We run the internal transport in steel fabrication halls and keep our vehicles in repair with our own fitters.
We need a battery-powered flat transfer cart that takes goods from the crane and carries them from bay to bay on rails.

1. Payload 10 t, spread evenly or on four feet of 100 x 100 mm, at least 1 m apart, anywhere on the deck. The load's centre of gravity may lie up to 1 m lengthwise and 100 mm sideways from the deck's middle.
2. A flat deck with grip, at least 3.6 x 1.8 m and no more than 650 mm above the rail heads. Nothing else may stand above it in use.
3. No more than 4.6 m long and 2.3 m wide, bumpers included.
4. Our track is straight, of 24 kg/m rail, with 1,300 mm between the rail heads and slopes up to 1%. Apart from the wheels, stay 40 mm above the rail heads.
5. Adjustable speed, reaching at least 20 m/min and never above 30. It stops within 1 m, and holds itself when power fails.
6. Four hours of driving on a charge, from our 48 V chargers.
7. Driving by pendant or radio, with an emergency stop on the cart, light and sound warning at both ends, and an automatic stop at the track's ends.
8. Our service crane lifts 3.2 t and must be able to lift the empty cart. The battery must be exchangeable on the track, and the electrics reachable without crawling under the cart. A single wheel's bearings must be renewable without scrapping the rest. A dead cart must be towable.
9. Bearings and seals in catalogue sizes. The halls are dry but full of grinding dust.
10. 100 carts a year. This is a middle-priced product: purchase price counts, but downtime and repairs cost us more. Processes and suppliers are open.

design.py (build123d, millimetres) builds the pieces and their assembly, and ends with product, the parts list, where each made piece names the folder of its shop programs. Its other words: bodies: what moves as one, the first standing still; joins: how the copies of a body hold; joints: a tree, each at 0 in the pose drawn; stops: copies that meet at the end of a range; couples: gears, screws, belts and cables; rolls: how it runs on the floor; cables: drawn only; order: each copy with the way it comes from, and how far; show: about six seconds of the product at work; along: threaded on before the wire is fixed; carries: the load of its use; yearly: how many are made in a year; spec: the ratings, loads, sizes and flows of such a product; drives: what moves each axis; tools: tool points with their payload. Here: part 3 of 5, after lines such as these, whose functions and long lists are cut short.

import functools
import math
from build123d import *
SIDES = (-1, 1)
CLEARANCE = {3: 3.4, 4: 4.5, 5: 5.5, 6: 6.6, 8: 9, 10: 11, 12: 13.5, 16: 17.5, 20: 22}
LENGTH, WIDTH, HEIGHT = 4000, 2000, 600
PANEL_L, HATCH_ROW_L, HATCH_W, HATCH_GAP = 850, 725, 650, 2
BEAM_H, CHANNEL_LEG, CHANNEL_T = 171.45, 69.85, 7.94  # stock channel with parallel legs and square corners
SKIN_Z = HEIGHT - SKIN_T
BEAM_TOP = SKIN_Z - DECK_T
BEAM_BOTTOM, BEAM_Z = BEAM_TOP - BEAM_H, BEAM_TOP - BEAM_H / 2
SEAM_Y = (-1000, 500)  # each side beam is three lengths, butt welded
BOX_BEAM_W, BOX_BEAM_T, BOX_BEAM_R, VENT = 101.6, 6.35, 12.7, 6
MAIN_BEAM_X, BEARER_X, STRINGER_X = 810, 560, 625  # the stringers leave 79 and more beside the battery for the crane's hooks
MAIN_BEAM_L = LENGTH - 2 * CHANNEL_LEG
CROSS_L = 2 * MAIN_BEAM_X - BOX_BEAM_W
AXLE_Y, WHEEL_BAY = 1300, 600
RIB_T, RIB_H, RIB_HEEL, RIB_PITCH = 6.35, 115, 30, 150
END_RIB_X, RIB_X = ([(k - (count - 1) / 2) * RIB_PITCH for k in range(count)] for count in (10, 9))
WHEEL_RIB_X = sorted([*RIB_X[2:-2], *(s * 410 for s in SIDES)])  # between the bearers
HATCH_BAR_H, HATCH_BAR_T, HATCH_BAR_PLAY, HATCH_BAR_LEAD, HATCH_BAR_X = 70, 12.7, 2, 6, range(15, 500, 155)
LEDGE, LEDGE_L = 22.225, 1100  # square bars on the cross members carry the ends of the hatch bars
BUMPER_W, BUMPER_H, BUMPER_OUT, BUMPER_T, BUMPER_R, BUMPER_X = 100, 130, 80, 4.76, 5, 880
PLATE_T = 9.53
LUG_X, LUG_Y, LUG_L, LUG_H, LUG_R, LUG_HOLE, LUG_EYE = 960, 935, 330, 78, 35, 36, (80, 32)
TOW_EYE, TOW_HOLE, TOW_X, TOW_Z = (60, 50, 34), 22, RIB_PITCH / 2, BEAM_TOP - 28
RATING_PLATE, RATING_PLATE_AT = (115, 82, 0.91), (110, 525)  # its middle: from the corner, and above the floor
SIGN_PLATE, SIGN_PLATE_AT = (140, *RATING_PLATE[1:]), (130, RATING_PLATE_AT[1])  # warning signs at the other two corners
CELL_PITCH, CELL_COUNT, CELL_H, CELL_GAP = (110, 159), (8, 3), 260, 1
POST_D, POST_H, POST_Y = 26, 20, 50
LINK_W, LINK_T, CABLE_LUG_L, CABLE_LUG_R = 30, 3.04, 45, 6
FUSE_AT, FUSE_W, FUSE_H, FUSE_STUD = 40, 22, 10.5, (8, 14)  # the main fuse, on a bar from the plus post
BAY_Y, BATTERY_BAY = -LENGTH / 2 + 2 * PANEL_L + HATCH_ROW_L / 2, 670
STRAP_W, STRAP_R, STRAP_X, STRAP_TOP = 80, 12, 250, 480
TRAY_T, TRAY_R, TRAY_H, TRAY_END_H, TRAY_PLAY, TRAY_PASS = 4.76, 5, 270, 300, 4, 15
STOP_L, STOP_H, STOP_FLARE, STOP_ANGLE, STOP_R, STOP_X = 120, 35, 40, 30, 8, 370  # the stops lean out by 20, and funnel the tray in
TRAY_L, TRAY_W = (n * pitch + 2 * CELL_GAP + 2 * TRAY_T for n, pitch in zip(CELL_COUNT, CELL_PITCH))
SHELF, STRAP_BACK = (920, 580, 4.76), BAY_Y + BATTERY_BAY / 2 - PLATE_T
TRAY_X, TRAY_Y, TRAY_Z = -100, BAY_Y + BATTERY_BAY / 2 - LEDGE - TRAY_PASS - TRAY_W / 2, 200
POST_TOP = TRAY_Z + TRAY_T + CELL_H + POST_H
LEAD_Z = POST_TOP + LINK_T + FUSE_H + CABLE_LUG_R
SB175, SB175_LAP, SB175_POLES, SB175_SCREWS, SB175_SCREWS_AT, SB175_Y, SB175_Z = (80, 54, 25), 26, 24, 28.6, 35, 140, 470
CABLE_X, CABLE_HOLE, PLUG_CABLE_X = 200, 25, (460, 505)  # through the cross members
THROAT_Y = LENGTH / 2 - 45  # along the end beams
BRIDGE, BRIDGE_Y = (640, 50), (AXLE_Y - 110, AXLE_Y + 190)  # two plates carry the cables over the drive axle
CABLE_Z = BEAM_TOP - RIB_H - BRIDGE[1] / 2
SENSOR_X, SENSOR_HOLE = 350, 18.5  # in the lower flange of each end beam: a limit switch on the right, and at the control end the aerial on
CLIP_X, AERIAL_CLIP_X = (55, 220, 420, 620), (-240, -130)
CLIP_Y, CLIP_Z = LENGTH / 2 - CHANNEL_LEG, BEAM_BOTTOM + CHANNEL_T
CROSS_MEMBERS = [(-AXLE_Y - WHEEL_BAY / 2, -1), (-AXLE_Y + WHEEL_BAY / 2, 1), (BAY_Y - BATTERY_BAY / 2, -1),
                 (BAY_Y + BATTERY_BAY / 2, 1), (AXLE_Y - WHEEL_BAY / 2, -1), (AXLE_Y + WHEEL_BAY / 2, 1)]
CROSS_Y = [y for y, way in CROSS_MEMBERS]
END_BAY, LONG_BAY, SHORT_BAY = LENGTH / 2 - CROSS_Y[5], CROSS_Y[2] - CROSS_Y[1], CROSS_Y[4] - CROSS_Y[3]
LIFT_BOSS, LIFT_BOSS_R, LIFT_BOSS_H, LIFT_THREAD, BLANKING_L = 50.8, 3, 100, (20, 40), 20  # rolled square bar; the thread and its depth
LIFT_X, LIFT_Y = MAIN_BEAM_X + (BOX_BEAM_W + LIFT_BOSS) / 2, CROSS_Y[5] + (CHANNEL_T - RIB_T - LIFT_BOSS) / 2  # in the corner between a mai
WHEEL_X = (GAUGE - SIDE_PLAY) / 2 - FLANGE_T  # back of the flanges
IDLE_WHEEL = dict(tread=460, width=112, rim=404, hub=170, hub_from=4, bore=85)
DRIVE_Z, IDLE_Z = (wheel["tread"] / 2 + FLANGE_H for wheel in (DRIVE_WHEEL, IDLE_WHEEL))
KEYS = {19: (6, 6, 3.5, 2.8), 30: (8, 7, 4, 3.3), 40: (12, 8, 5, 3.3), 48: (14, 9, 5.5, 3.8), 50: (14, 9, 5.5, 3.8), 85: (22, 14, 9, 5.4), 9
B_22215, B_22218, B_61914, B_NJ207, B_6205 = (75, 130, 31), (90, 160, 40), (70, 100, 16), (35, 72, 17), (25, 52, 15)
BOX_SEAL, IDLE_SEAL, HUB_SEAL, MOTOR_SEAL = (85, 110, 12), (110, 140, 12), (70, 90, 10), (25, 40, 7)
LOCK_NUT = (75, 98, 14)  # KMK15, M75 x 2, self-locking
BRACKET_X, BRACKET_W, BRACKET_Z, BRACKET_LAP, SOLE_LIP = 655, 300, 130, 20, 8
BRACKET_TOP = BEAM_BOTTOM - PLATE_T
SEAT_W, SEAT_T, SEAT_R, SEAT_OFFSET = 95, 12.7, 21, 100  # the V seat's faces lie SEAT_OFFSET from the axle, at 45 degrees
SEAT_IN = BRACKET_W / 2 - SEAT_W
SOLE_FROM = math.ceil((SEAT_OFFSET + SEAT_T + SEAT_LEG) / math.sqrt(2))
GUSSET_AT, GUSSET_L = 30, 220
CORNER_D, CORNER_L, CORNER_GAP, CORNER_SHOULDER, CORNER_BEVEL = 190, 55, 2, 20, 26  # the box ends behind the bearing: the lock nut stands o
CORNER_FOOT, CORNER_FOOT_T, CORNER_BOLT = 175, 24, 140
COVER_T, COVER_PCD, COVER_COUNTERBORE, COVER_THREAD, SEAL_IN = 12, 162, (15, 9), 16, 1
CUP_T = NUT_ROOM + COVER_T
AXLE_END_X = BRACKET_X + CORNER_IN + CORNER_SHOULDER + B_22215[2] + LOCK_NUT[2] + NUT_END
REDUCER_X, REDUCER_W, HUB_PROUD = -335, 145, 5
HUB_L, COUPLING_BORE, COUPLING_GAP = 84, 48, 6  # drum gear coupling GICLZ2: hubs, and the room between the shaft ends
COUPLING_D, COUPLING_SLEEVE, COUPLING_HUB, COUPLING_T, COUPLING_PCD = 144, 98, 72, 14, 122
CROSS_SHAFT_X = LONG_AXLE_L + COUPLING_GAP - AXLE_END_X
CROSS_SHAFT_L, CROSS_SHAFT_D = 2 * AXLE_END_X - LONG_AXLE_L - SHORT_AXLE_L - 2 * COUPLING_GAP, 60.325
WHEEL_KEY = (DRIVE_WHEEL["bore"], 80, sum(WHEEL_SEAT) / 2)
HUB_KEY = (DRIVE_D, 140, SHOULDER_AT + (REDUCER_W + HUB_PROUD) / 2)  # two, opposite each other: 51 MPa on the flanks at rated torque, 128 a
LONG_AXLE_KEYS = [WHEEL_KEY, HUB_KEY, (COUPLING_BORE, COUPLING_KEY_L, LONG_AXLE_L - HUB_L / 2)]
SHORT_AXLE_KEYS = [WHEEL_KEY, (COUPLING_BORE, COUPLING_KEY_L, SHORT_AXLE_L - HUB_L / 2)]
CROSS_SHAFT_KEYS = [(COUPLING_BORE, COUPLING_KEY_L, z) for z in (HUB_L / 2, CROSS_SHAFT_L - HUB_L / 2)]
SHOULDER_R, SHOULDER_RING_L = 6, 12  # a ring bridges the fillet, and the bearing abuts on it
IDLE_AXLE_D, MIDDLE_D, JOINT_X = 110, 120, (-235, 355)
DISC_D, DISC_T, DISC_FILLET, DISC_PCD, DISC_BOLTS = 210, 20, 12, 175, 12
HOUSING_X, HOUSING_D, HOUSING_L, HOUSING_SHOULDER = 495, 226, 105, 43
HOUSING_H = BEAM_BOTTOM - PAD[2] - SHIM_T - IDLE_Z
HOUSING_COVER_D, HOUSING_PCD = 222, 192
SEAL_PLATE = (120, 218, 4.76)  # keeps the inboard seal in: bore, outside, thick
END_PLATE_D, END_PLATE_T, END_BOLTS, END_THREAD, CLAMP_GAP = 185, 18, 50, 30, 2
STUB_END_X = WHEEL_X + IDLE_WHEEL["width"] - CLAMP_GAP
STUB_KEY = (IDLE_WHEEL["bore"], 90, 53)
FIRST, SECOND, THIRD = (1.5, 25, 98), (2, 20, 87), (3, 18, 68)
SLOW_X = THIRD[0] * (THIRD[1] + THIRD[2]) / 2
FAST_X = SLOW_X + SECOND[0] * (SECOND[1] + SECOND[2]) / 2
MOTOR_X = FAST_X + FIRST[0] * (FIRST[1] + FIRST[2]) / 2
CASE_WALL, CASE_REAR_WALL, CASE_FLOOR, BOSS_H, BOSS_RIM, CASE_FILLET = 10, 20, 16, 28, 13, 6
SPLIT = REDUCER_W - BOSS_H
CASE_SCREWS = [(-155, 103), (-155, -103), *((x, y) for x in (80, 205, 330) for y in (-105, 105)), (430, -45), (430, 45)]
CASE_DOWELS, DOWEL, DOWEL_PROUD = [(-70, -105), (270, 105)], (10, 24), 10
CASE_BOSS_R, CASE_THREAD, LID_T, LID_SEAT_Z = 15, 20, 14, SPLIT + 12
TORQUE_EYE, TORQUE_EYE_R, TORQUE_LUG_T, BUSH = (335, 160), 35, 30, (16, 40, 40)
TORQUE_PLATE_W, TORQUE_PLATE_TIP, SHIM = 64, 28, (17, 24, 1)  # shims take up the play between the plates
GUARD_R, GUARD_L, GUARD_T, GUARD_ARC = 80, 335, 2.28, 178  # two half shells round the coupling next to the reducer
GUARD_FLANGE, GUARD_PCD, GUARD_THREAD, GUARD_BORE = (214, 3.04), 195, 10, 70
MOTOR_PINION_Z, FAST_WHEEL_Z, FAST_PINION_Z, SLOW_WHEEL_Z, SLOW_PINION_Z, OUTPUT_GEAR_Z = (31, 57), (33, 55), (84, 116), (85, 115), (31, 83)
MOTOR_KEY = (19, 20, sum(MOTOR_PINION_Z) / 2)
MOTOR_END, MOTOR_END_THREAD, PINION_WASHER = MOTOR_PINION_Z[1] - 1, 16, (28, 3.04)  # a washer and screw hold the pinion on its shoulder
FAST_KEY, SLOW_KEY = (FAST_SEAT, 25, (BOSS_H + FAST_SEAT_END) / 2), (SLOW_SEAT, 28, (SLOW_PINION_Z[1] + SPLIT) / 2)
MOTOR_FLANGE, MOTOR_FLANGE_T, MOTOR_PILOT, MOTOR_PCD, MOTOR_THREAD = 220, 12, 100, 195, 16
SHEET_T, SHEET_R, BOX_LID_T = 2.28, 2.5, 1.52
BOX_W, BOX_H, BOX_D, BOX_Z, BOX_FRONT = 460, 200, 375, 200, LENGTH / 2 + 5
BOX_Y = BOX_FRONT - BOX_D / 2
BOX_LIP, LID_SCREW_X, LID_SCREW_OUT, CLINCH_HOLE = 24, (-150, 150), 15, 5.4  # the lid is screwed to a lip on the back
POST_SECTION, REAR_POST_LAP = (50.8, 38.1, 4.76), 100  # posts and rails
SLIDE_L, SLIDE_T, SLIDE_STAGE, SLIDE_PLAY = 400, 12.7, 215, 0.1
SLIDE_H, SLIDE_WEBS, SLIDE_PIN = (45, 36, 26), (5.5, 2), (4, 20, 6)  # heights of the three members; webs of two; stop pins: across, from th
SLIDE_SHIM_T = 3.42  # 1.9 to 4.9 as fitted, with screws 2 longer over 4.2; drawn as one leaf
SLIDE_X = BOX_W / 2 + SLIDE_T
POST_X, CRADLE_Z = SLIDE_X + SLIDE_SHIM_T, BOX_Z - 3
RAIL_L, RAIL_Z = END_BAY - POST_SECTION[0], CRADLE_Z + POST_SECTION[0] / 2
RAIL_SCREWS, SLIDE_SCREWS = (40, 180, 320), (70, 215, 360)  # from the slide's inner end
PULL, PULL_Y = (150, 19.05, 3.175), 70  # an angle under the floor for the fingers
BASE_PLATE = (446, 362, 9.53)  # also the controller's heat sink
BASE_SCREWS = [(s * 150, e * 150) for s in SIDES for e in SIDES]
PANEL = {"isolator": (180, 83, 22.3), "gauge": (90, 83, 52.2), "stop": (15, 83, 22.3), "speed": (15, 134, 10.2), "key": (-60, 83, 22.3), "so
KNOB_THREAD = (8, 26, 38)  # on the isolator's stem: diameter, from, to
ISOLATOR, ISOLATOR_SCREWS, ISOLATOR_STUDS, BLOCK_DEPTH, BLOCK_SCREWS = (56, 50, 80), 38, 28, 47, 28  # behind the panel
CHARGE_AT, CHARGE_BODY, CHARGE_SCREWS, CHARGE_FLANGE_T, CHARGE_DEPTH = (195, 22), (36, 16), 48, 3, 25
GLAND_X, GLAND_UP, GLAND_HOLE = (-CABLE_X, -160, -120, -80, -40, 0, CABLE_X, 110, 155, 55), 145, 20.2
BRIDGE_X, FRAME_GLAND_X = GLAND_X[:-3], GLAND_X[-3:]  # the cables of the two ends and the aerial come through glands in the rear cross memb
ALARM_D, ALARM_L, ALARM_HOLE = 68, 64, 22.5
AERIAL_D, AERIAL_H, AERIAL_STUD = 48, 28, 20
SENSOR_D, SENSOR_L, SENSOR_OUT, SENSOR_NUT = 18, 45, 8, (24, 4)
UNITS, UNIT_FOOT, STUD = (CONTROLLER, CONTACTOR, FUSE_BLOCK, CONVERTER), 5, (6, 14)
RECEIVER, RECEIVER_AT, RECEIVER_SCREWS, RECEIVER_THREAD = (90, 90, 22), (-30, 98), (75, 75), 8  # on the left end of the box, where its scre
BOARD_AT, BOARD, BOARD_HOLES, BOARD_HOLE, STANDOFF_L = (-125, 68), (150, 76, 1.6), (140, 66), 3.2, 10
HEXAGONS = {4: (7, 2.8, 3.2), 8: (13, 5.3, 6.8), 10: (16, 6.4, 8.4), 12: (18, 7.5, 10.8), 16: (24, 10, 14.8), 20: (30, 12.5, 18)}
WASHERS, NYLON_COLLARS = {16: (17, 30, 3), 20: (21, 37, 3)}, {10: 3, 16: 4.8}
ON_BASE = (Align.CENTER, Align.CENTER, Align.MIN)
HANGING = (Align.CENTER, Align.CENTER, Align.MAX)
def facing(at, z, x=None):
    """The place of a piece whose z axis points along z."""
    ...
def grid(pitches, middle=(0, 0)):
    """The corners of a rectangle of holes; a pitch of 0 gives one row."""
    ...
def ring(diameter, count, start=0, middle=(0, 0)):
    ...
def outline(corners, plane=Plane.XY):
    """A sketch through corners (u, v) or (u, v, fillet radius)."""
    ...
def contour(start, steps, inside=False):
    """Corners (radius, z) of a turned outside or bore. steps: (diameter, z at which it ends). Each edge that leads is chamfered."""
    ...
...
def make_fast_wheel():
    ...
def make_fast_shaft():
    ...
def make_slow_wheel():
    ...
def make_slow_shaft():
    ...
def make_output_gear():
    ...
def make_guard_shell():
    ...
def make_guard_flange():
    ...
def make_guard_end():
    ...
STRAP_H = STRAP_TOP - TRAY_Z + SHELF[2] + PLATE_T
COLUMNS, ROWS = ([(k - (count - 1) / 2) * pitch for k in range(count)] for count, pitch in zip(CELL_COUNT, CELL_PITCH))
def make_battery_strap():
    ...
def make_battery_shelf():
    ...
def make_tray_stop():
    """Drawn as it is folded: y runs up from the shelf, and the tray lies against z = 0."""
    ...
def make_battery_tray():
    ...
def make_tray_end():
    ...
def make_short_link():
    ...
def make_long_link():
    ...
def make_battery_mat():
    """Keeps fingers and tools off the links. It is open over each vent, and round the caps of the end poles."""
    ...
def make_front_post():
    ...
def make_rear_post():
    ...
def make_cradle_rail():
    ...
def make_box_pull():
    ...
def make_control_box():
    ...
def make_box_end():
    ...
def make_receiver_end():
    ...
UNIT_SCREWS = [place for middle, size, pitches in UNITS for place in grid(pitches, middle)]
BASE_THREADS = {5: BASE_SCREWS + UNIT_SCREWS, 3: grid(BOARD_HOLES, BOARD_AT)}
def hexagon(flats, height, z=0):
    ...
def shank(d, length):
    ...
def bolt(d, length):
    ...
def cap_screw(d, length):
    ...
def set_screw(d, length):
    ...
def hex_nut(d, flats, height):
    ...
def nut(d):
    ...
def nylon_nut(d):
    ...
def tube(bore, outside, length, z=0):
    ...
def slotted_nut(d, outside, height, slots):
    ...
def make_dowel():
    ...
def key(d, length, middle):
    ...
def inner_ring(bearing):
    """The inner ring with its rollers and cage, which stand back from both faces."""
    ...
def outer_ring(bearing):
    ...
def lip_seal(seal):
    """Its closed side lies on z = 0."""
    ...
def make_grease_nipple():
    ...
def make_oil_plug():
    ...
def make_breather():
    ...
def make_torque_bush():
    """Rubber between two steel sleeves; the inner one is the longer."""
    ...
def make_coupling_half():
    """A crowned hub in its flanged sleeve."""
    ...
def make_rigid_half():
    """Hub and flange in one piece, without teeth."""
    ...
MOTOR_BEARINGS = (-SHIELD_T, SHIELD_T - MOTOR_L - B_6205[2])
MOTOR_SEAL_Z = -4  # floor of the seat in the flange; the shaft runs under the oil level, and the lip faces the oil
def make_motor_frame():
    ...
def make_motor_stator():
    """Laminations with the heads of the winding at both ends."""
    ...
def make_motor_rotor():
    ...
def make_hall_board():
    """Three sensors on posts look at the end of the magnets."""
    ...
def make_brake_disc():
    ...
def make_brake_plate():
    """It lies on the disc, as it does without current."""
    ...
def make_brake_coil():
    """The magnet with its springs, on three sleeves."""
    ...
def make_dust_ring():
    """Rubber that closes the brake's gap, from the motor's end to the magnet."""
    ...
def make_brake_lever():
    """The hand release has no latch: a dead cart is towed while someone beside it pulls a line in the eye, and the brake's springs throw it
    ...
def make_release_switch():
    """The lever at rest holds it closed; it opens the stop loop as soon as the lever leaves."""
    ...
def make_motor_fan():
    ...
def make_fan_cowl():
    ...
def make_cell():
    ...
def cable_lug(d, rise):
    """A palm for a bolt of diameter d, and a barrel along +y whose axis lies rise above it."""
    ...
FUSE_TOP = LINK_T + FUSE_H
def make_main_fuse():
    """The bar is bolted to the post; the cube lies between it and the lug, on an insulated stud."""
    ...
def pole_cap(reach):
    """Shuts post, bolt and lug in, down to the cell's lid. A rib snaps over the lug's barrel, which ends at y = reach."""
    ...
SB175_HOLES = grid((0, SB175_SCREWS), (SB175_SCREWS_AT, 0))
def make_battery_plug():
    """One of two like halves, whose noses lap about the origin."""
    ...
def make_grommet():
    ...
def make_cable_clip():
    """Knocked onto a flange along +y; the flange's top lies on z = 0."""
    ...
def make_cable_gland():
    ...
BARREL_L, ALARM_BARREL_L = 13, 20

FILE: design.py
def make_alarm():
    with BuildPart() as alarm:
        revolve(half_section([(ALARM_D / 2, 0), (ALARM_D / 2, 28, 1.5), (ALARM_D / 2 - 2, 28), (ALARM_D / 2 - 3, ALARM_L, 12)]), Axis.Z)
        add(shank(22, ALARM_BARREL_L))
    return alarm.part


def make_aerial():
    with BuildPart() as aerial:
        revolve(half_section([(AERIAL_D / 2, 0), (AERIAL_D / 2 - 2, AERIAL_H, 10)]), Axis.Z)
        add(shank(SENSOR_D, AERIAL_STUD))
    return aerial.part


def make_limit_switch():
    """It looks down at a steel vane that stands out from the buffer at the track's end."""
    with BuildPart() as switch:
        revolve(half_section(contour(SENSOR_OUT - SENSOR_L, [(SENSOR_D, SENSOR_OUT)])), Axis.Z)
    return switch.part


# The members of a slide run along x from its inner end, and z runs from the rail to the box. Their balls and latches aren't drawn
SLIDE_BACKS = (0, SLIDE_WEBS[0] + SLIDE_PLAY, sum(SLIDE_WEBS) + 2 * SLIDE_PLAY)
ALONG = (Align.MIN, Align.CENTER, Align.MIN)


def slide_channel(k):
    with BuildPart() as member:
        with Locations((0, 0, SLIDE_BACKS[k])):
            Box(SLIDE_L, SLIDE_H[k], SLIDE_T - 1 - SLIDE_BACKS[k], align=ALONG)
        with Locations((0, 0, SLIDE_BACKS[k] + SLIDE_WEBS[k])):
            Box(SLIDE_L, SLIDE_H[k + 1] + 2 * SLIDE_PLAY, SLIDE_T, align=ALONG, mode=Mode.SUBTRACT)
    return member.part


def make_outer_slide():
    across, end, aside = SLIDE_PIN
    with BuildPart() as member:
        add(slide_channel(0))
        with Locations((SLIDE_L - end, aside, SLIDE_WEBS[0])):
            Box(across, across, SLIDE_WEBS[1], align=ON_BASE)
        with Locations(*[(x, 0) for x in RAIL_SCREWS]):
            Hole(4 / 2)  # M4
    return member.part


def make_middle_slide():
    across, end, aside = SLIDE_PIN
    with BuildPart() as member:
        add(slide_channel(1))
        with Locations((SLIDE_L - end - SLIDE_STAGE / 2, aside), (end + SLIDE_STAGE / 2, -aside)):  # the stop pins run in these slots
            Box(SLIDE_STAGE + across, across + 1, SLIDE_T, align=ON_BASE, mode=Mode.SUBTRACT)
    return member.part


def make_inner_slide():
    across, end, aside = SLIDE_PIN
    with BuildPart() as member:
        with Locations((0, 0, SLIDE_BACKS[2])):
            Box(SLIDE_L, SLIDE_H[2], SLIDE_T - SLIDE_BACKS[2], align=ALONG)
            Box(SLIDE_L + end, SLIDE_H[2] / 2, across, align=ALONG)  # the lever that frees the latches
            with Locations((end, -aside)):
                Box(across, across, SLIDE_WEBS[1], align=HANGING)
        with Locations(*[(x, 0) for x in SLIDE_SCREWS]):
            Hole(4 / 2)  # M4
    return member.part


def make_switch_collar():
    """The fixed part of a 22 mm operator."""
    with BuildPart() as collar:
        revolve(half_section([(15, 0), (15, 10, 1.5)]), Axis.Z)
        add(shank(22, BARREL_L))
        with Locations((0, 0, 10)):
            Hole(18.2 / 2, 8)
    return collar.part


def make_contact_block():
    with BuildPart() as block:
        with Locations((0, 0, -BARREL_L)):
            Box(30, 30, 6, align=HANGING)
            Box(10, BLOCK_SCREWS + 10, BLOCK_DEPTH - BARREL_L, align=HANGING)
    return block.part


def make_stop_mushroom():
    with BuildPart() as head:
        revolve(half_section([(9, 2), (9, 20), (20, 20, 1.5), (20, 39, 9)]), Axis.Z)
    return head.part


def make_switch_key():
    with BuildPart() as lock:
        revolve(half_section([(9, 2), (9, 11, 0.6)]), Axis.Z)
        extrude(outline([(-4, 11), (4, 11), (4, 20), (12, 20, 5), (12, 40, 7), (-12, 40, 7), (-12, 20, 5), (-4, 20)], Plane.YZ), 1.5, both=True)
    return lock.part


def make_isolator():
    with BuildPart() as body:
        with Locations((0, 0, -SHEET_T)):
            Box(*ISOLATOR, align=HANGING)
            fillet(body.edges().filter_by(Axis.Z), 6)
            Cylinder(22 / 2, 20, align=ON_BASE)
            with GridLocations(ISOLATOR_SCREWS, 0, 2, 1):
                Hole(5 / 2, 12)
        d, start, end = KNOB_THREAD
        revolve(half_section([(8, 0), (8, start), (d / 2, start), (d / 2, end)]), Axis.Z)  # the stem
        with Locations(*[(s * ISOLATOR_STUDS / 2, 0, -SHEET_T - ISOLATOR[2]) for s in SIDES]):
            add(shank(*STUD))
    return body.part


def make_isolator_knob():
    with BuildPart() as knob:
        d, start, end = KNOB_THREAD
        revolve(half_section([(8, start), (13, 30), (13, 46), (26.5, 52, 3), (26.5, 68, 10)]), Axis.Z)
        Cylinder(d / 2, end + 2, align=ON_BASE, mode=Mode.SUBTRACT)
    return knob.part


GAUGE_D, GAUGE_DEPTH = 52, 40


def make_battery_gauge():
    with BuildPart() as gauge:
        revolve(half_section([(28, 0), (28, 5, 2), (24, 5), (23, 3)]), Axis.Z)
        add(shank(GAUGE_D, GAUGE_DEPTH))
        with Locations((0, 0, 3)):
            Box(30, 10, 1, mode=Mode.SUBTRACT)  # the window of the bar display
    return gauge.part


POT_DEPTH, POT_BUSH, KNOB_GRIP = 16, 7, 0.08


def make_speed_pot():
    with BuildPart() as pot:
        revolve(half_section([(12, -POT_DEPTH), (12, -SHEET_T), (5, -SHEET_T), (5, POT_BUSH), (3, POT_BUSH), (3, 22)]), Axis.Z)
    return pot.part


def make_speed_knob():
    with BuildPart() as knob:
        with BuildSketch(Plane.XY.offset(POT_BUSH + 1)):
            Circle(19)
            with PolarLocations(23.5, 6):
                Circle(8, mode=Mode.SUBTRACT)
        extrude(amount=22)
        chamfer(knob.edges().group_by(Axis.Z)[-1], 1)
        Cylinder((6 - KNOB_GRIP) / 2, 22, align=ON_BASE, mode=Mode.SUBTRACT)  # grips the knurled shaft
    return knob.part


SOCKET_DEPTH = 12


def make_pendant_socket():
    with BuildPart() as socket:
        revolve(half_section([(15, 0), (15, 3), (11, 3), (11, 20, 0.6), (8.5, 20), (8.5, 16)]), Axis.Z)
        add(shank(20, SOCKET_DEPTH))
        with Locations((0, 0, 16)):
            with PolarLocations(5, 5):
                Hole(1, 10)  # the live contacts lie sunk in the insert
            with Locations((0, 8.5)):
                Box(2, 2, 4, align=ON_BASE)  # the key
    return socket.part


def make_charge_connector():
    with BuildPart() as connector:
        with BuildSketch():
            RectangleRounded(CHARGE_SCREWS + 10, CHARGE_BODY[1] + 6, 3)
            with GridLocations(CHARGE_SCREWS, 0, 2, 1):
                Circle(CLEARANCE[4] / 2, mode=Mode.SUBTRACT)
        extrude(amount=CHARGE_FLANGE_T)
        Box(*CHARGE_BODY, 2 * CHARGE_DEPTH)
        with Locations(*[(s * CHARGE_BODY[0] / 4, 0, CHARGE_DEPTH) for s in SIDES]):
            Box(11, 11, 30, mode=Mode.SUBTRACT)
        with Locations(*[(0, s * CHARGE_BODY[1] / 4, CHARGE_DEPTH) for s in SIDES]):
            Hole(3 / 2, 15)  # the pilot contacts
    return connector.part


# Signal plugs that stand on the units: x, y, length, width
PLUG_H, CONTROLLER_PLUG, CONTACTOR_PLUG, CONVERTER_PLUG = 10, (20, 35, 120, 14), (-18, 0, 10, 14), (0, 35, 60, 14)


def panel_unit(unit, studs=(), plug=None):
    """A unit on a foot with screw holes."""
    middle, (length, width, height), pitches = unit
    body = (pitches[0] - 14, width) if pitches[0] else (length, pitches[1] - 14)
    with BuildPart() as part:
        Box(length, width, UNIT_FOOT, align=ON_BASE)
        Box(*body, height, align=ON_BASE)
        with Locations(*grid(pitches)):
            Hole(CLEARANCE[5] / 2)
        for x, y in studs:
            with Locations((x, y, height)):
                add(hexagon(10, 5))
                Cylinder(STUD[0] / 2, STUD[1], align=ON_BASE)
        if plug:
            with Locations((*plug[:2], height)):
                Box(*plug[2:], PLUG_H, align=ON_BASE)
    return part.part


def make_radio_receiver():
    """Its back lies on z = 0; the aerial's socket stands on top, and the signal plug toward the panel."""
    length, width, height = RECEIVER
    with BuildPart() as unit:
        Box(*RECEIVER, align=ON_BASE)
        fillet(unit.edges().filter_by(Axis.Z), 5)
        with Locations(*grid(RECEIVER_SCREWS)):
            Cylinder(4 / 2, RECEIVER_THREAD, align=ON_BASE, mode=Mode.SUBTRACT)  # M4
        with Locations(facing((0, width / 2, height / 2), (0, 1, 0))):
            Cylinder(5, PLUG_H, align=ON_BASE)
        with Locations((length / 2, 0, height / 2)):
            Box(2 * PLUG_H, 30, 14)
    return unit.part


# ---- Places

UP, DOWN, RIGHT, LEFT, AFT, FORE = (0, 0, 1), (0, 0, -1), (1, 0, 0), (-1, 0, 0), (0, 1, 0), (0, -1, 0)
FLIP = Rot(180, 0, 0)


def lift(z):
    return Pos(0, 0, z)


def lengthwise(x, y, z, t, way=1):
    """A plate of thickness t that stands along the cart."""
    return facing((x - way * t / 2, y, z), (way, 0, 0), (0, way, 0))


def crosswise(x, y, z, t, way=1):
    """A plate of thickness t that stands across the cart."""
    return facing((x, y + way * t / 2, z), (0, -way, 0), (way, 0, 0))


def within(frames, places):
    """Each place in each frame."""
    return [frame * place for frame in frames for place in places]


def pattern(points, z=0, turn=Rot(0, 0, 0)):
    return [Pos(x, y, z) * turn for x, y in points]


def seated(d, length, middle):
    """A key in its seat."""
    return facing((d / 2 - KEYS[d][2], 0, middle), RIGHT, UP)


def meshed(turn, module, pinion, wheel):
    """The turn of a pinion that stands on +x of its wheel, so that its gap takes the wheel's tooth."""
    return (180 + 180 / pinion - turn * wheel / pinion) % 360


DRIVE_AXLES = [facing((s * AXLE_END_X, AXLE_Y, DRIVE_Z), (-s, 0, 0), UP) for s in SIDES]
CROSS_SHAFT = facing((CROSS_SHAFT_X, AXLE_Y, DRIVE_Z), RIGHT, UP)
COUPLINGS = [CROSS_SHAFT * lift(z) for z in (-COUPLING_GAP / 2, CROSS_SHAFT_L + COUPLING_GAP / 2)]
# On each side the outer, then the inner V seat and its box
V_SEATS = [facing((s * BRACKET_X + d * SEAT_IN, AXLE_Y, DRIVE_Z), (d, 0, 0), (0, d, 1)) for s in SIDES for d in (s, -s)]
BOXES = [seat * lift(CORNER_GAP) for seat in V_SEATS]
STUBS = [facing((s * STUB_END_X, -AXLE_Y, IDLE_Z), (-s, 0, 0), UP) for s in SIDES]
HOUSINGS = [facing((s * HOUSING_X, -AXLE_Y, IDLE_Z), (s, 0, 0), (0, s, 0)) for s in SIDES]
IDLE_WHEELS = [facing((s * WHEEL_X, -AXLE_Y, IDLE_Z), (s, 0, 0), UP) for s in SIDES]
JOINTS = [facing((x, -AXLE_Y, IDLE_Z), RIGHT, UP) for x in JOINT_X]
REDUCER = facing((REDUCER_X, AXLE_Y, DRIVE_Z), LEFT, FORE)
OUTPUT_TURN = 90  # its keyway stands up, like the axle's
SLOW_TURN = meshed(OUTPUT_TURN, *THIRD)
FAST_TURN = meshed(SLOW_TURN, *SECOND)
OUTPUT, SLOW, FAST, ROTOR = (REDUCER * Pos(x, 0, 0) * Rot(0, 0, turn) for x, turn in ((0, OUTPUT_TURN), (SLOW_X, SLOW_TURN), (FAST_X, FAST_TURN), (MOTOR_X, meshed(FAST_TURN, *FIRST))))
MOTOR = REDUCER * Pos(MOTOR_X, 0, 0)
GUARDS = [REDUCER * FLIP * Rot(0, 0, turn) for turn in (0, 180)]
EYE = REDUCER * Pos(*TORQUE_EYE, SPLIT - (TORQUE_LUG_T + BUSH[2]) / 2)
BOX = Pos(0, BOX_Y, BOX_Z)
BASE_TOP = SHEET_T + BASE_PLATE[2]
BOARD_Z = BASE_TOP + STANDOFF_L
FITTINGS = {name: BOX * facing((x, BOX_D / 2, z), AFT, LEFT) for name, (x, z, *hole) in {**PANEL, "charge": CHARGE_AT}.items()}
BEHIND = lift(-SHEET_T) * FLIP  # on the inside of a wall of the box
GLANDS = [BOX * facing((x, -BOX_D / 2, GLAND_UP), FORE, RIGHT) for x in GLAND_X]
ALARMS = [facing((0, e * LENGTH / 2, BEAM_Z), (0, e, 0), UP) for e in SIDES]
LID_SCREWS = [BOX * Pos(x, -BOX_D / 2 - LID_SCREW_OUT, BOX_H) for x in LID_SCREW_X]
DECK_ROWS = (PANEL_L / 2 - LENGTH / 2, 1.5 * PANEL_L - LENGTH / 2, LENGTH / 2 - PANEL_L / 2)
LIFTING_POINTS = [Pos(s * LIFT_X, e * LIFT_Y, HEIGHT) for e in SIDES for s in SIDES]
SLIDES = [facing((s * SLIDE_X, CROSS_Y[5], RAIL_Z), (-s, 0, 0), AFT) for s in SIDES]
RADIO = BOX * facing((SHEET_T - BOX_W / 2, *RECEIVER_AT), RIGHT, AFT)
LIMITS, AERIAL = [facing((SENSOR_X, e * THROAT_Y, BEAM_BOTTOM), DOWN, RIGHT) for e in SIDES], facing((-SENSOR_X, THROAT_Y, BEAM_BOTTOM), DOWN, RIGHT)
BATTERY_PLUG = facing((STRINGER_X - SB175[2] / 2, SB175_Y, SB175_Z), LEFT, AFT)

# The string of cells winds along y, column by column, from minus at the rear left post to plus at the rear right one
TRAY, END_POST = Pos(TRAY_X, TRAY_Y, 0), ROWS[-1] + POST_Y
CELLS = [TRAY * Pos(x, y, TRAY_Z + TRAY_T) * Rot(0, 0, 180 * (k % 2)) for k, x in enumerate(COLUMNS) for y in ROWS]
MINUS_POST, PLUS_POST = (TRAY * Pos(s * COLUMNS[-1], END_POST, POST_TOP) * Rot(0, 0, 90 * s) for s in SIDES)
FUSE_LUG = PLUS_POST * Pos(0, FUSE_AT, FUSE_TOP)
MEMBERS = [Location((way * CROSS_L / 2, y, BEAM_Z), (0, 0, 90 * way)) for y, way in CROSS_MEMBERS]
BRIDGES = [crosswise(0, y, CABLE_Z, CHANNEL_T) for y in BRIDGE_Y]
STIFFENERS = [lengthwise(s * MAIN_BEAM_X + d * (BOX_BEAM_W - CHANNEL_T) / 2, e * MAIN_BEAM_L / 2, BEAM_Z, CHANNEL_T, e) for e in SIDES for s in SIDES for d in SIDES]


def gear_bearings(x, bearing):
    """In the case, and in the cover."""
    return [REDUCER * Pos(x, 0, BOSS_H - bearing[2]), REDUCER * Pos(x, 0, SPLIT + bearing[2]) * FLIP]


BEARINGS = {"Box": within(BOXES, [lift(CORNER_SHOULDER)]), "Idle": within(HOUSINGS, [lift(HOUSING_SHOULDER)]), "Output": gear_bearings(0, B_61914),
            "Slow": gear_bearings(SLOW_X, B_NJ207), "Fast": gear_bearings(FAST_X, B_6205), "Motor": [MOTOR * lift(z) for z in MOTOR_BEARINGS]}

PLACES = {
    **{f"{name} side beam": [Location((s * WIDTH / 2, y, BEAM_Z), (0, 90 + 90 * s, 0)) for s in SIDES] for name, y in zip(("Short", "Middle", "Long"), (-LENGTH / 2, *SEAM_Y))},
    "End beam": [Location((-e * WIDTH / 2, e * LENGTH / 2, BEAM_Z), (0, 0, -90 * e)) for e in SIDES],
    "Main beam": [Pos(s * MAIN_BEAM_X, 0, BEAM_Z) for s in SIDES],
    "Cross member": MEMBERS[:-1],
    "Rear cross member": MEMBERS[-1:],
    "Bearer": [Location((s * BEARER_X, e * AXLE_Y, BEAM_Z), (0, 90 + 90 * s, 0)) for e in SIDES for s in SIDES],
    "Stringer": [Location((s * STRINGER_X, CROSS_Y[2], BEAM_Z), (0, 90 - 90 * s, 0)) for s in SIDES],
    "End rib": [lengthwise(x, e * (LENGTH - END_BAY) / 2, BEAM_TOP, RIB_T) for e in SIDES for x in END_RIB_X],
    "Long rib": [lengthwise(x, CROSS_Y[1] + LONG_BAY / 2, BEAM_TOP, RIB_T) for x in RIB_X],
    "Short rib": [lengthwise(x, CROSS_Y[3] + SHORT_BAY / 2, BEAM_TOP, RIB_T) for x in RIB_X],
    "Wheel bay rib": [lengthwise(x, e * AXLE_Y, BEAM_TOP, RIB_T) for e in SIDES for x in WHEEL_RIB_X],
    "Outrigger": [crosswise(s * (MAIN_BEAM_X + BOX_BEAM_W / 2), y + way * CHANNEL_T / 2, BEAM_Z, RIB_T, s) for s in SIDES for y, way in CROSS_MEMBERS],
    "Beam stiffener": STIFFENERS,
    "Cable bridge": BRIDGES,
    "Bumper": [facing((s * BUMPER_X, e * (LENGTH / 2 + BUMPER_OUT), BEAM_BOTTOM + BUMPER_H / 2), (0, -e, 0), UP) for e in SIDES for s in SIDES],
    "Bumper cap": [facing((s * BUMPER_X, e * (LENGTH / 2 + BUMPER_OUT), BEAM_BOTTOM + z), UP, (-e, 0, 0)) for e in SIDES for s in SIDES for z in (0, BUMPER_H - BUMPER_T)],
    "Lifting lug": [lengthwise(s * LUG_X, e * LUG_Y, BEAM_BOTTOM, PLATE_T, e) for e in SIDES for s in SIDES],
    "Tow eye": [lengthwise(e * TOW_X, e * LENGTH / 2, TOW_Z, PLATE_T, e) for e in SIDES],
    "Lifting boss": LIFTING_POINTS,
    "Blanking screw": LIFTING_POINTS,
    "Rating plate": [facing((s * WIDTH / 2, s * (LENGTH / 2 - RATING_PLATE_AT[0]), RATING_PLATE_AT[1]), (s, 0, 0), AFT) for s in SIDES],
    "Sign plate": [facing((s * WIDTH / 2, -s * (LENGTH / 2 - SIGN_PLATE_AT[0]), SIGN_PLATE_AT[1]), (s, 0, 0), AFT) for s in SIDES],
    "End deck plate": [Location((0, e * sum(END_SPAN) / 2, BEAM_TOP), (0, 0, 90 - 90 * e)) for e in SIDES],
    "Long deck plate": [Pos(0, sum(LONG_SPAN) / 2, BEAM_TOP)],
    "Short deck plate": [Pos(0, sum(SHORT_SPAN) / 2, BEAM_TOP)],
    **{name: [Pos(s * (WIDTH / 2 + HATCH_W) / 2, BAY_Y, z) for s in SIDES] for name, z in (("Side deck plate", BEAM_TOP), ("Side panel", SKIN_Z))},
    **{name: [Location((s * HATCH_W / 2, BAY_Y, z), (0, 0, 90 - 90 * s)) for s in SIDES] for name, z in (("Hatch plate", BEAM_TOP), ("Hatch", SKIN_Z))},
    "Deck panel": [Pos(s * WIDTH / 4, DECK_ROWS[1], SKIN_Z) for s in SIDES],
    "Corner panel": [Location((s * WIDTH / 4, y, SKIN_Z), (0, 0, 90 - 90 * s)) for y in DECK_ROWS[::2] for s in SIDES],
    "Middle panel": [Pos(s * WIDTH / 4, BAY_Y + HATCH_ROW_L, SKIN_Z) for s in SIDES],
    "Hatch bar": [lengthwise(s * x, BAY_Y, BEAM_TOP, HATCH_BAR_T) for s in SIDES for x in HATCH_BAR_X],
    "Hatch ledge": [Pos(0, BAY_Y + e * (BATTERY_BAY - LEDGE) / 2, BEAM_TOP - HATCH_BAR_H - LEDGE / 2) for e in SIDES],
    "Bracket top": [Pos(s * BRACKET_X, AXLE_Y, BRACKET_TOP) for s in SIDES],
    "Bracket end": [crosswise(s * BRACKET_X, AXLE_Y + e * (WHEEL_BAY - PLATE_T) / 2, BRACKET_TOP, PLATE_T) for s in SIDES for e in SIDES],
    "Bracket sole": [facing((s * BRACKET_X, AXLE_Y + e * SOLE_FROM, BRACKET_Z), UP, (0, e, 0)) for s in SIDES for e in SIDES],
    "Bracket web": [lengthwise(s * BRACKET_X + d * (SEAT_IN + PLATE_T / 2), AXLE_Y, 0, PLATE_T) for s in SIDES for d in (s, -s)],
    "V seat": V_SEATS,
    "Bracket gusset": within(V_SEATS, [facing((SEAT_OFFSET + SEAT_T, PLATE_T / 2 - GUSSET_AT, PLATE_T), FORE, RIGHT), facing((-PLATE_T / 2 - GUSSET_AT, SEAT_OFFSET + SEAT_T, PLATE_T), RIGHT, AFT)]),
    "Torque plate": [EYE * lift(z) for z in (-SHIM[2] - PLATE_T, BUSH[2] + SHIM[2])],
    "Housing pad": [Pos(s * (HOUSING_X + HOUSING_L / 2), -AXLE_Y, BEAM_BOTTOM) for s in SIDES],
    "Battery strap": [Pos(TRAY_X + s * STRAP_X, BAY_Y, STRAP_TOP - STRAP_H) for s in SIDES],
    "Battery shelf": [Pos(TRAY_X, STRAP_BACK - STRAP_R - SHELF[1] / 2, TRAY_Z - SHELF[2])],
    "Tray stop": within([TRAY], [*(facing((s * (TRAY_L / 2 + TRAY_PLAY), 0, TRAY_Z), (s, 0, 0), (0, s, 0)) for s in SIDES),
                                 *(facing((s * STOP_X, e * (TRAY_W / 2 + TRAY_PLAY), TRAY_Z), (0, e, 0), (-e, 0, 0)) for e in SIDES for s in SIDES)]),
    "Front post": [facing((s * POST_X, (LENGTH - POST_SECTION[0]) / 2, CRADLE_Z), (0, -s, 0), (s, 0, 0)) for s in SIDES],
    "Rear post": [facing((s * POST_X, CROSS_Y[5] - POST_SECTION[0] / 2, CRADLE_Z), (0, -s, 0), (s, 0, 0)) for s in SIDES],
    "Cradle rail": [Location((s * POST_X, CROSS_Y[5], RAIL_Z), (0, 90 - 90 * s, 0)) for s in SIDES],

    "Long axle": DRIVE_AXLES[:1],
    "Short axle": DRIVE_AXLES[1:],
    "Cross shaft": [CROSS_SHAFT],
    "Drive wheel": [facing((s * WHEEL_X, AXLE_Y, DRIVE_Z), (s, 0, 0), UP) for s in SIDES],
    "Drive wheel key": within(DRIVE_AXLES, [seated(*WHEEL_KEY)]),
    "Hub key": [DRIVE_AXLES[0] * Rot(0, 0, turn) * seated(*HUB_KEY) for turn in (0, 180)],
    "Coupling key": [DRIVE_AXLES[0] * seated(*LONG_AXLE_KEYS[-1]), *(CROSS_SHAFT * seated(*seat) for seat in CROSS_SHAFT_KEYS), DRIVE_AXLES[1] * seated(*SHORT_AXLE_KEYS[-1])],
    "Coupling half": [COUPLINGS[0] * FLIP, COUPLINGS[1]],
    "Rigid half": [COUPLINGS[0], COUPLINGS[1] * FLIP],
    "Coupling bolt": within([COUPLINGS[0], COUPLINGS[1] * FLIP], pattern(ring(COUPLING_PCD, 6), COUPLING_T)),
    "Coupling nut": within([COUPLINGS[0] * FLIP, COUPLINGS[1]], pattern(ring(COUPLING_PCD, 6), COUPLING_T)),
    "Corner box": BOXES,
    "Box shim": within(BOXES, [facing((SEAT_OFFSET, -CORNER_BOLT, CORNER_L / 2), RIGHT, AFT), facing((-CORNER_BOLT, SEAT_OFFSET, CORNER_L / 2), AFT, RIGHT)]),
    "Box seal": within(BOXES, [lift(SEAL_IN)]),
    "Lock nut": within(BOXES, [lift(CORNER_SHOULDER + B_22215[2])]),
    "Blind cover": within(BOXES[::2], [lift(CORNER_L)]),
    "Seal cover": within(BOXES[1::2], [lift(CORNER_L)]),

    "Hub seal": [*within(BOXES[1::2], [lift(CORNER_L + CUP_T - SEAL_IN) * FLIP]), REDUCER * lift(SEAL_IN), REDUCER * lift(REDUCER_W - SEAL_IN) * FLIP],
    "Box cover screw": within(BOXES, pattern(ring(COVER_PCD, 4, 45), CORNER_L + CUP_T - COVER_COUNTERBORE[1])),
    "Box bolt": within(BOXES, corner_bolts(SEAT_OFFSET - CORNER_FOOT_T - WASHERS[20][2], CORNER_L / 2, -1)),
    "Box washer": within(BOXES, corner_bolts(SEAT_OFFSET - CORNER_FOOT_T, CORNER_L / 2, -1)),
    "Box nut": within(BOXES, corner_bolts(SEAT_OFFSET + SEAT_T, CORNER_L / 2)),
    "Grease nipple": [*within(BOXES, [CORNER_NIPPLE]), *within(HOUSINGS, [HOUSING_NIPPLE])],
    **{f"{name} bearing {part}": places for name, places in BEARINGS.items() for part in ("inner", "outer")},

    "Long stub": STUBS[:1],
    "Short stub": STUBS[1:],
    "Middle shaft": JOINTS[:1],
    "Flange bolt": within(within(JOINTS, [FLIP]), pattern(ring(DISC_PCD, DISC_BOLTS), DISC_T)),
    "Idle wheel": IDLE_WHEELS,
    "Idle wheel key": within(STUBS, [seated(*STUB_KEY)]),
    "Shoulder ring": within(HOUSINGS, [lift(HOUSING_SHOULDER - SHOULDER_RING_L)]),
    "Wheel spacer": within(HOUSINGS, [lift(HOUSING_SHOULDER + B_22218[2])]),
    "End plate": within(IDLE_WHEELS, [lift(IDLE_WHEEL["width"])]),
    "End plate bolt": within(IDLE_WHEELS, pattern(ring(END_BOLTS, 2, 90), IDLE_WHEEL["width"] + END_PLATE_T)),
    "Idle housing": HOUSINGS,
    "Housing shim": [Pos(s * (HOUSING_X + HOUSING_L / 2), -AXLE_Y, IDLE_Z + HOUSING_H) for s in SIDES],
    "Housing cover": within(HOUSINGS, [lift(HOUSING_L)]),
    "Housing seal": within(HOUSINGS, [lift(SEAL_IN), lift(HOUSING_L + COVER_T - SEAL_IN) * FLIP]),
    "Housing cover bolt": within(HOUSINGS, pattern(ring(HOUSING_PCD, 6), HOUSING_L + COVER_T)),
    "Seal plate": within(HOUSINGS, [FLIP]),
    "Seal plate bolt": within(HOUSINGS, pattern(ring(HOUSING_PCD, 6), -SEAL_PLATE[2], FLIP)),
    "Housing washer": within(HOUSINGS, HOUSING_SEATS),
    "Housing bolt": within(within(HOUSINGS, HOUSING_SEATS), [lift(WASHERS[20][2])]),

    "Reducer case": [REDUCER],
    "Reducer cover": [REDUCER],
    "Output gear": [OUTPUT],
    "Slow shaft": [SLOW],
    "Slow wheel": [SLOW],
    "Slow key": [SLOW * seated(*SLOW_KEY)],
    "Fast shaft": [FAST],
    "Fast wheel": [FAST],
    "Fast key": [FAST * seated(*FAST_KEY)],
    "Dowel": within([REDUCER], pattern(CASE_DOWELS, SPLIT + DOWEL_PROUD - DOWEL[1])),
    "Reducer screw": within([REDUCER], pattern(CASE_SCREWS, LID_SEAT_Z)),
    "Oil plug": within([REDUCER], PLUG_PLACES),
    "Breather": [REDUCER * BREATHER_PLACE],
    "Guard flange": GUARDS,
    "Guard shell": within(GUARDS, [lift(GUARD_FLANGE[1])]),
    "Guard end": within(GUARDS, [lift(GUARD_L - GUARD_T)]),
    "Guard screw": within([REDUCER], pattern(GUARD_SCREWS, -GUARD_FLANGE[1], FLIP)),
    "Torque bush": [EYE],
    "Torque shim": [EYE * lift(z) for z in (-SHIM[2], BUSH[2])],
    "Torque bolt": [EYE * lift(-SHIM[2] - PLATE_T) * FLIP],
    "Torque washer": [EYE * lift(BUSH[2] + SHIM[2] + PLATE_T)],
    "Torque nut": [EYE * lift(BUSH[2] + SHIM[2] + PLATE_T + WASHERS[16][2])],
    **{name: [MOTOR] for name in ("Motor frame", "Motor stator", "Hall board", "Brake coil", "Brake plate", "Dust ring", "Brake lever", "Release switch", "Fan cowl")},
    **{name: [ROTOR] for name in ("Motor rotor", "Brake disc", "Motor fan", "Motor pinion")},
    "Motor seal": [MOTOR * lift(MOTOR_SEAL_Z)],
    "Motor key": [ROTOR * seated(*MOTOR_KEY)],
    "Pinion washer": [ROTOR * lift(MOTOR_PINION_Z[1])],
    "Pinion screw": [ROTOR * lift(MOTOR_PINION_Z[1] + PINION_WASHER[1])],
    "Motor screw": within([REDUCER], pattern(MOTOR_SCREWS, -MOTOR_FLANGE_T, FLIP)),

    "Battery tray": [TRAY * lift(TRAY_Z)],
    "Tray end": [lengthwise(TRAY_X + s * (TRAY_L - TRAY_T) / 2, TRAY_Y, TRAY_Z, TRAY_T) for s in SIDES],
    "Cell": CELLS,
    "Short link": [TRAY * Pos(x, y + CELL_PITCH[1] / 2, POST_TOP) * Rot(0, 0, 90) for x in COLUMNS for y in ROWS[:-1]],
    "Long link": [TRAY * Pos(x + CELL_PITCH[0] / 2, END_POST if k % 2 else -END_POST, POST_TOP) for k, x in enumerate(COLUMNS[:-1])],
    "Post lug": [MINUS_POST],
    "Main fuse": [PLUS_POST],
    "Fuse lug": [FUSE_LUG],
    "Fuse nut": [FUSE_LUG * lift(LINK_T)],
    "Pole cap": [MINUS_POST],
    "Fuse cap": [PLUS_POST],
    "Post bolt": within(CELLS, pattern(grid((0, 2 * POST_Y)), CELL_H + POST_H + LINK_T)),
    "Battery mat": [TRAY * lift(POST_TOP + LINK_T + HEXAGONS[10][1])],
    "Battery plug": within([BATTERY_PLUG], [lift(0), Rot(0, 180, 0)]),
    "Plug screw": within([BATTERY_PLUG], pattern(SB175_HOLES, SB175[2] / 2)),
    "Grommet": [*(facing((x, CROSS_Y[3], CABLE_Z), AFT, UP) for x in PLUG_CABLE_X), *(facing((s * CABLE_X, CROSS_Y[4], CABLE_Z), FORE, UP) for s in SIDES),
                *within(BRIDGES, pattern([(x, 0) for x in BRIDGE_X])), *within(STIFFENERS[2::4], [Pos(THROAT_Y - MAIN_BEAM_L / 2, 0)])],
    "Frame gland": within(MEMBERS[-1:], FRAME_GLAND_HOLES),
    "Cable clip": [facing((x, e * CLIP_Y, CLIP_Z), UP, (e, 0, 0)) for e, row in zip(SIDES, (CLIP_X, CLIP_X + AERIAL_CLIP_X)) for x in row],
    "Alarm": ALARMS,
    "Limit switch": LIMITS,
    "Aerial": [AERIAL],
    "Sensor nut": [*LIMITS, *within([*LIMITS, AERIAL], [lift(-CHANNEL_T) * FLIP])],
    "Panel nut": [*within(ALARMS, [lift(-CHANNEL_T) * FLIP]), FITTINGS["stop"] * BEHIND, FITTINGS["key"] * BEHIND],

    "Control box": [BOX],
    **{name: [lengthwise(s * (BOX_W - SHEET_T) / 2, BOX_Y, BOX_Z, SHEET_T)] for s, name in zip(SIDES, ("Receiver end", "Box end"))},
    "Box pull": [BOX * facing((0, PULL_Y, 0), DOWN, AFT)],
    **{f"{name} slide": SLIDES for name in ("Outer", "Middle", "Inner")},
    "Slide screw": within(SLIDES, pattern([(x, 0) for x in SLIDE_SCREWS], SLIDE_T + SHEET_T)),
    "Box lid": [BOX * lift(BOX_H + BOX_LID_T) * FLIP],
    "Clinch nut": within(LID_SCREWS, [BEHIND]),
    "Lid screw": within(LID_SCREWS, [lift(BOX_LID_T)]),
    "Base plate": [BOX * lift(SHEET_T)],
    "Base screw": within([BOX], pattern(BASE_SCREWS, 0, FLIP)),
    "Slide shim": within(SLIDES, [lift(-SLIDE_SHIM_T)]),
    "Rail screw": within(SLIDES, pattern([(x, 0) for x in RAIL_SCREWS], -SLIDE_SHIM_T - POST_SECTION[2], FLIP)),
    "Radio receiver": [RADIO],
    "Receiver screw": within([RADIO * BEHIND], pattern(grid(RECEIVER_SCREWS))),
    **{name: [BOX * Pos(*unit[0], BASE_TOP)] for name, unit in zip(("Motor controller", "Contactor", "Fuse block", "Converter"), UNITS)},
    "Unit screw": within([BOX], pattern(UNIT_SCREWS, BASE_TOP + UNIT_FOOT)),
    "Standoff": within([BOX], pattern(BASE_THREADS[3], BASE_TOP)),
    "Relay board": [BOX * Pos(*BOARD_AT, BOARD_Z)],
    "Board screw": within([BOX], pattern(BASE_THREADS[3], BOARD_Z + BOARD[2])),
    "Cable gland": GLANDS,
    "Gland nut": within(GLANDS, [BEHIND]),
    **{name: [FITTINGS[fitting]] for fitting, names in {
        "isolator": ("Isolator", "Isolator knob"), "gauge": ("Battery gauge",), "stop": ("Stop collar", "Stop mushroom", "Stop contacts"), "speed": ("Speed pot", "Pot nut", "Speed knob"),
        "key": ("Key collar", "Switch key", "Key contacts"), "socket": ("Pendant socket",), "charge": ("Charge connector",)}.items() for name in names},
    "Isolator screw": within([FITTINGS["isolator"]], pattern(grid((ISOLATOR_SCREWS, 0)))),
    "Gauge ring": [FITTINGS["gauge"] * BEHIND],
    "Socket nut": [FITTINGS["socket"] * BEHIND],
    "Connector screw": within([FITTINGS["charge"]], pattern(grid((CHARGE_SCREWS, 0)), CHARGE_FLANGE_T)),
    "Connector nut": within([FITTINGS["charge"] * BEHIND], pattern(grid((CHARGE_SCREWS, 0)))),
}


def placed(name, piece):
    return [place * piece for place in PLACES[name]]


if __name__ == "__main__":
    assembly = Compound(children=[
        *placed("Long side beam", make_long_side_beam()),  # Long side beam
        *placed("Middle side beam", make_middle_side_beam()),  # Middle side beam
        *placed("Short side beam", make_short_side_beam()),  # Short side beam
        *placed("End beam", make_end_beam()),  # End beam
        *placed("Main beam", make_main_beam()),  # Main beam
        *placed("Cross member", make_cross_member()),  # Cross member
        *placed("Rear cross member", make_rear_cross_member()),  # Rear cross member
        *placed("Bearer", make_bearer()),  # Bearer
        *placed("Stringer", make_stringer()),  # Stringer
        *placed("End rib", make_end_rib()),  # End rib
        *placed("Long rib", make_long_rib()),  # Long rib
        *placed("Short rib", make_short_rib()),  # Short rib
        *placed("Wheel bay rib", make_wheel_bay_rib()),  # Wheel bay rib
        *placed("Outrigger", make_outrigger()),  # Outrigger
        *placed("Beam stiffener", make_beam_stiffener()),  # Beam stiffener
        *placed("Cable bridge", make_cable_bridge()),  # Cable bridge
        *placed("Bumper", make_bumper()),  # Bumper
        *placed("Bumper cap", make_bumper_cap()),  # Bumper cap
        *placed("Lifting lug", make_lifting_lug()),  # Lifting lug
        *placed("Tow eye", make_tow_eye()),  # Tow eye
        *placed("Lifting boss", make_lifting_boss()),  # Lifting boss
        *placed("Blanking screw", set_screw(LIFT_THREAD[0], BLANKING_L)),  # Blanking screw
        *placed("Rating plate", make_rating_plate()),  # Rating plate
        *placed("Sign plate", make_sign_plate()),  # Sign plate
        *placed("End deck plate", make_end_deck_plate()),  # End deck plate
        *placed("Long deck plate", make_long_deck_plate()),  # Long deck plate
        *placed("Short deck plate", make_short_deck_plate()),  # Short deck plate
        *placed("Side deck plate", make_side_deck_plate()),  # Side deck plate
        *placed("Hatch plate", make_hatch_plate()),  # Hatch plate
        *placed("Deck panel", make_deck_panel()),  # Deck panel
        *placed("Corner panel", make_corner_panel()),  # Corner panel
        *placed("Middle panel", make_middle_panel()),  # Middle panel
        *placed("Side panel", make_side_panel()),  # Side panel
        *placed("Hatch", make_hatch()),  # Hatch
        *placed("Hatch bar", make_hatch_bar()),  # Hatch bar
        *placed("Hatch ledge", make_hatch_ledge()),  # Hatch ledge
        *placed("Bracket top", make_bracket_top()),  # Bracket top
        *placed("Bracket end", make_bracket_end()),  # Bracket end
        *placed("Bracket sole", make_bracket_sole()),  # Bracket sole
        *placed("Bracket web", make_bracket_web()),  # Bracket web
        *placed("V seat", make_v_seat()),  # V seat
        *placed("Bracket gusset", make_bracket_gusset()),  # Bracket gusset
        *placed("Torque plate", make_torque_plate()),  # Torque plate
        *placed("Housing pad", make_housing_pad()),  # Housing pad
        *placed("Battery strap", make_battery_strap()),  # Battery strap
        *placed("Battery shelf", make_battery_shelf()),  # Battery shelf
        *placed("Tray stop", make_tray_stop()),  # Tray stop
        *placed("Front post", make_front_post()),  # Front post
        *placed("Rear post", make_rear_post()),  # Rear post
        *placed("Cradle rail", make_cradle_rail()),  # Cradle rail
        *placed("Long axle", make_long_axle()),  # Long axle
        *placed("Short axle", make_short_axle()),  # Short axle
        *placed("Cross shaft", make_cross_shaft()),  # Cross shaft
        *placed("Drive wheel", make_drive_wheel()),  # Drive wheel
        *placed("Drive wheel key", key(*WHEEL_KEY)),  # Drive wheel key
        *placed("Hub key", key(*HUB_KEY)),  # Hub key
        *placed("Coupling key", key(*CROSS_SHAFT_KEYS[0])),  # Coupling key
        *placed("Coupling half", make_coupling_half()),  # Coupling half
        *placed("Rigid half", make_rigid_half()),  # Rigid half
        *placed("Coupling bolt", bolt(10, 45)),  # Coupling bolt
        *placed("Coupling nut", nylon_nut(10)),  # Coupling nut
        *placed("Corner box", make_corner_box()),  # Corner box
        *placed("Box shim", make_box_shim()),  # Box shim
        *placed("Box seal", lip_seal(BOX_SEAL)),  # Box seal
        *placed("Lock nut", slotted_nut(*LOCK_NUT, 4)),  # Lock nut
        *placed("Blind cover", make_blind_cover()),  # Blind cover
        *placed("Seal cover", make_seal_cover()),  # Seal cover
        *placed("Hub seal", lip_seal(HUB_SEAL)),  # Hub seal
        *placed("Box cover screw", cap_screw(8, 30)),  # Box cover screw
        *placed("Box bolt", bolt(20, 60)),  # Box bolt
        *placed("Box washer", tube(*WASHERS[20])),  # Box washer
        *placed("Box nut", nut(20)),  # Box nut
        *placed("Grease nipple", make_grease_nipple()),  # Grease nipple
        *placed("Box bearing inner", inner_ring(B_22215)),  # Box bearing inner
        *placed("Box bearing outer", outer_ring(B_22215)),  # Box bearing outer
        *placed("Idle bearing inner", inner_ring(B_22218)),  # Idle bearing inner
        *placed("Idle bearing outer", outer_ring(B_22218)),  # Idle bearing outer
        *placed("Output bearing inner", inner_ring(B_61914)),  # Output bearing inner
        *placed("Output bearing outer", outer_ring(B_61914)),  # Output bearing outer
        *placed("Slow bearing inner", inner_ring(B_NJ207)),  # Slow bearing inner
        *placed("Slow bearing outer", outer_ring(B_NJ207)),  # Slow bearing outer
        *placed("Fast bearing inner", inner_ring(B_6205)),  # Fast bearing inner
        *placed("Fast bearing outer", outer_ring(B_6205)),  # Fast bearing outer
        *placed("Motor bearing inner", inner_ring(B_6205)),  # Motor bearing inner
        *placed("Motor bearing outer", outer_ring(B_6205)),  # Motor bearing outer
        *placed("Long stub", make_long_stub()),  # Long stub
        *placed("Short stub", make_short_stub()),  # Short stub
        *placed("Middle shaft", make_middle_shaft()),  # Middle shaft
        *placed("Flange bolt", bolt(12, 40)),  # Flange bolt
        *placed("Idle wheel", make_idle_wheel()),  # Idle wheel
        *placed("Idle wheel key", key(*STUB_KEY)),  # Idle wheel key
        *placed("Shoulder ring", make_shoulder_ring()),  # Shoulder ring
        *placed("Wheel spacer", make_wheel_spacer()),  # Wheel spacer
        *placed("End plate", make_end_plate()),  # End plate
        *placed("End plate bolt", bolt(16, 45)),  # End plate bolt
        *placed("Idle housing", make_idle_housing()),  # Idle housing
        *placed("Housing shim", make_housing_shim()),  # Housing shim
        *placed("Housing cover", make_housing_cover()),  # Housing cover
        *placed("Housing seal", lip_seal(IDLE_SEAL)),  # Housing seal
        *placed("Housing cover bolt", bolt(10, 30)),  # Housing cover bolt
        *placed("Seal plate", make_seal_plate()),  # Seal plate
        *placed("Seal plate bolt", bolt(10, 20)),  # Seal plate bolt
        *placed("Housing washer", tube(*WASHERS[20])),  # Housing washer
        *placed("Housing bolt", bolt(20, 55)),  # Housing bolt
        *placed("Reducer case", make_reducer_case()),  # Reducer case
        *placed("Reducer cover", make_reducer_cover()),  # Reducer cover
        *placed("Output gear", make_output_gear()),  # Output gear
        *placed("Slow shaft", make_slow_shaft()),  # Slow shaft
        *placed("Slow wheel", make_slow_wheel()),  # Slow wheel
        *placed("Slow key", key(*SLOW_KEY)),  # Slow key
        *placed("Fast shaft", make_fast_shaft()),  # Fast shaft
        *placed("Fast wheel", make_fast_wheel()),  # Fast wheel
        *placed("Fast key", key(*FAST_KEY)),  # Fast key
        *placed("Dowel", make_dowel()),  # Dowel
        *placed("Reducer screw", cap_screw(10, 30)),  # Reducer screw
        *placed("Oil plug", make_oil_plug()),  # Oil plug
        *placed("Breather", make_breather()),  # Breather
        *placed("Guard flange", make_guard_flange()),  # Guard flange
        *placed("Guard shell", make_guard_shell()),  # Guard shell
        *placed("Guard end", make_guard_end()),  # Guard end
        *placed("Guard screw", cap_screw(6, 10)),  # Guard screw
        *placed("Torque bush", make_torque_bush()),  # Torque bush
        *placed("Torque shim", tube(*SHIM)),  # Torque shim
        *placed("Torque bolt", bolt(16, 90)),  # Torque bolt
        *placed("Torque washer", tube(*WASHERS[16])),  # Torque washer
        *placed("Torque nut", nylon_nut(16)),  # Torque nut
        *placed("Motor frame", make_motor_frame()),  # Motor frame
        *placed("Motor seal", lip_seal(MOTOR_SEAL)),  # Motor seal
        *placed("Motor stator", make_motor_stator()),  # Motor stator
        *placed("Hall board", make_hall_board()),  # Hall board
        *placed("Brake coil", make_brake_coil()),  # Brake coil
        *placed("Brake plate", make_brake_plate()),  # Brake plate
        *placed("Dust ring", make_dust_ring()),  # Dust ring
        *placed("Brake lever", make_brake_lever()),  # Brake lever
        *placed("Release switch", make_release_switch()),  # Release switch
        *placed("Fan cowl", make_fan_cowl()),  # Fan cowl
        *placed("Motor rotor", make_motor_rotor()),  # Motor rotor
        *placed("Brake disc", make_brake_disc()),  # Brake disc
        *placed("Motor fan", make_motor_fan()),  # Motor fan
        *placed("Motor pinion", make_motor_pinion()),  # Motor pinion
        *placed("Motor key", key(*MOTOR_KEY)),  # Motor key
        *placed("Pinion washer", make_pinion_washer()),  # Pinion washer
        *placed("Pinion screw", cap_screw(6, 12)),  # Pinion screw
        *placed("Motor screw", cap_screw(10, 25)),  # Motor screw
        *placed("Battery tray", make_battery_tray()),  # Battery tray
        *placed("Tray end", make_tray_end()),  # Tray end
        *placed("Cell", make_cell()),  # Cell
        *placed("Short link", make_short_link()),  # Short link
        *placed("Long link", make_long_link()),  # Long link
        *placed("Post lug", cable_lug(10, LEAD_Z - POST_TOP)),  # Post lug
        *placed("Main fuse", make_main_fuse()),  # Main fuse
        *placed("Fuse lug", cable_lug(8, CABLE_LUG_R)),  # Fuse lug
        *placed("Fuse nut", nut(8)),  # Fuse nut
        *placed("Pole cap", pole_cap(CABLE_LUG_L)),  # Pole cap
        *placed("Fuse cap", pole_cap(FUSE_AT + CABLE_LUG_L)),  # Fuse cap
        *placed("Post bolt", bolt(10, 20)),  # Post bolt
        *placed("Battery mat", make_battery_mat()),  # Battery mat
        *placed("Battery plug", make_battery_plug()),  # Battery plug
        *placed("Plug screw", cap_screw(6, 35)),  # Plug screw
        *placed("Grommet", make_grommet()),  # Grommet
        *placed("Frame gland", make_cable_gland()),  # Frame gland
        *placed("Cable clip", make_cable_clip()),  # Cable clip
        *placed("Alarm", make_alarm()),  # Alarm
        *placed("Limit switch", make_limit_switch()),  # Limit switch
        *placed("Aerial", make_aerial()),  # Aerial
        *placed("Sensor nut", hex_nut(SENSOR_D, *SENSOR_NUT)),  # Sensor nut
        *placed("Panel nut", slotted_nut(22, 29, 6, 8)),  # Panel nut
        *placed("Control box", make_control_box()),  # Control box
        *placed("Box end", make_box_end()),  # Box end
        *placed("Receiver end", make_receiver_end()),  # Receiver end
        *placed("Box pull", make_box_pull()),  # Box pull
        *placed("Outer slide", make_outer_slide()),  # Outer slide
        *placed("Middle slide", make_middle_slide()),  # Middle slide
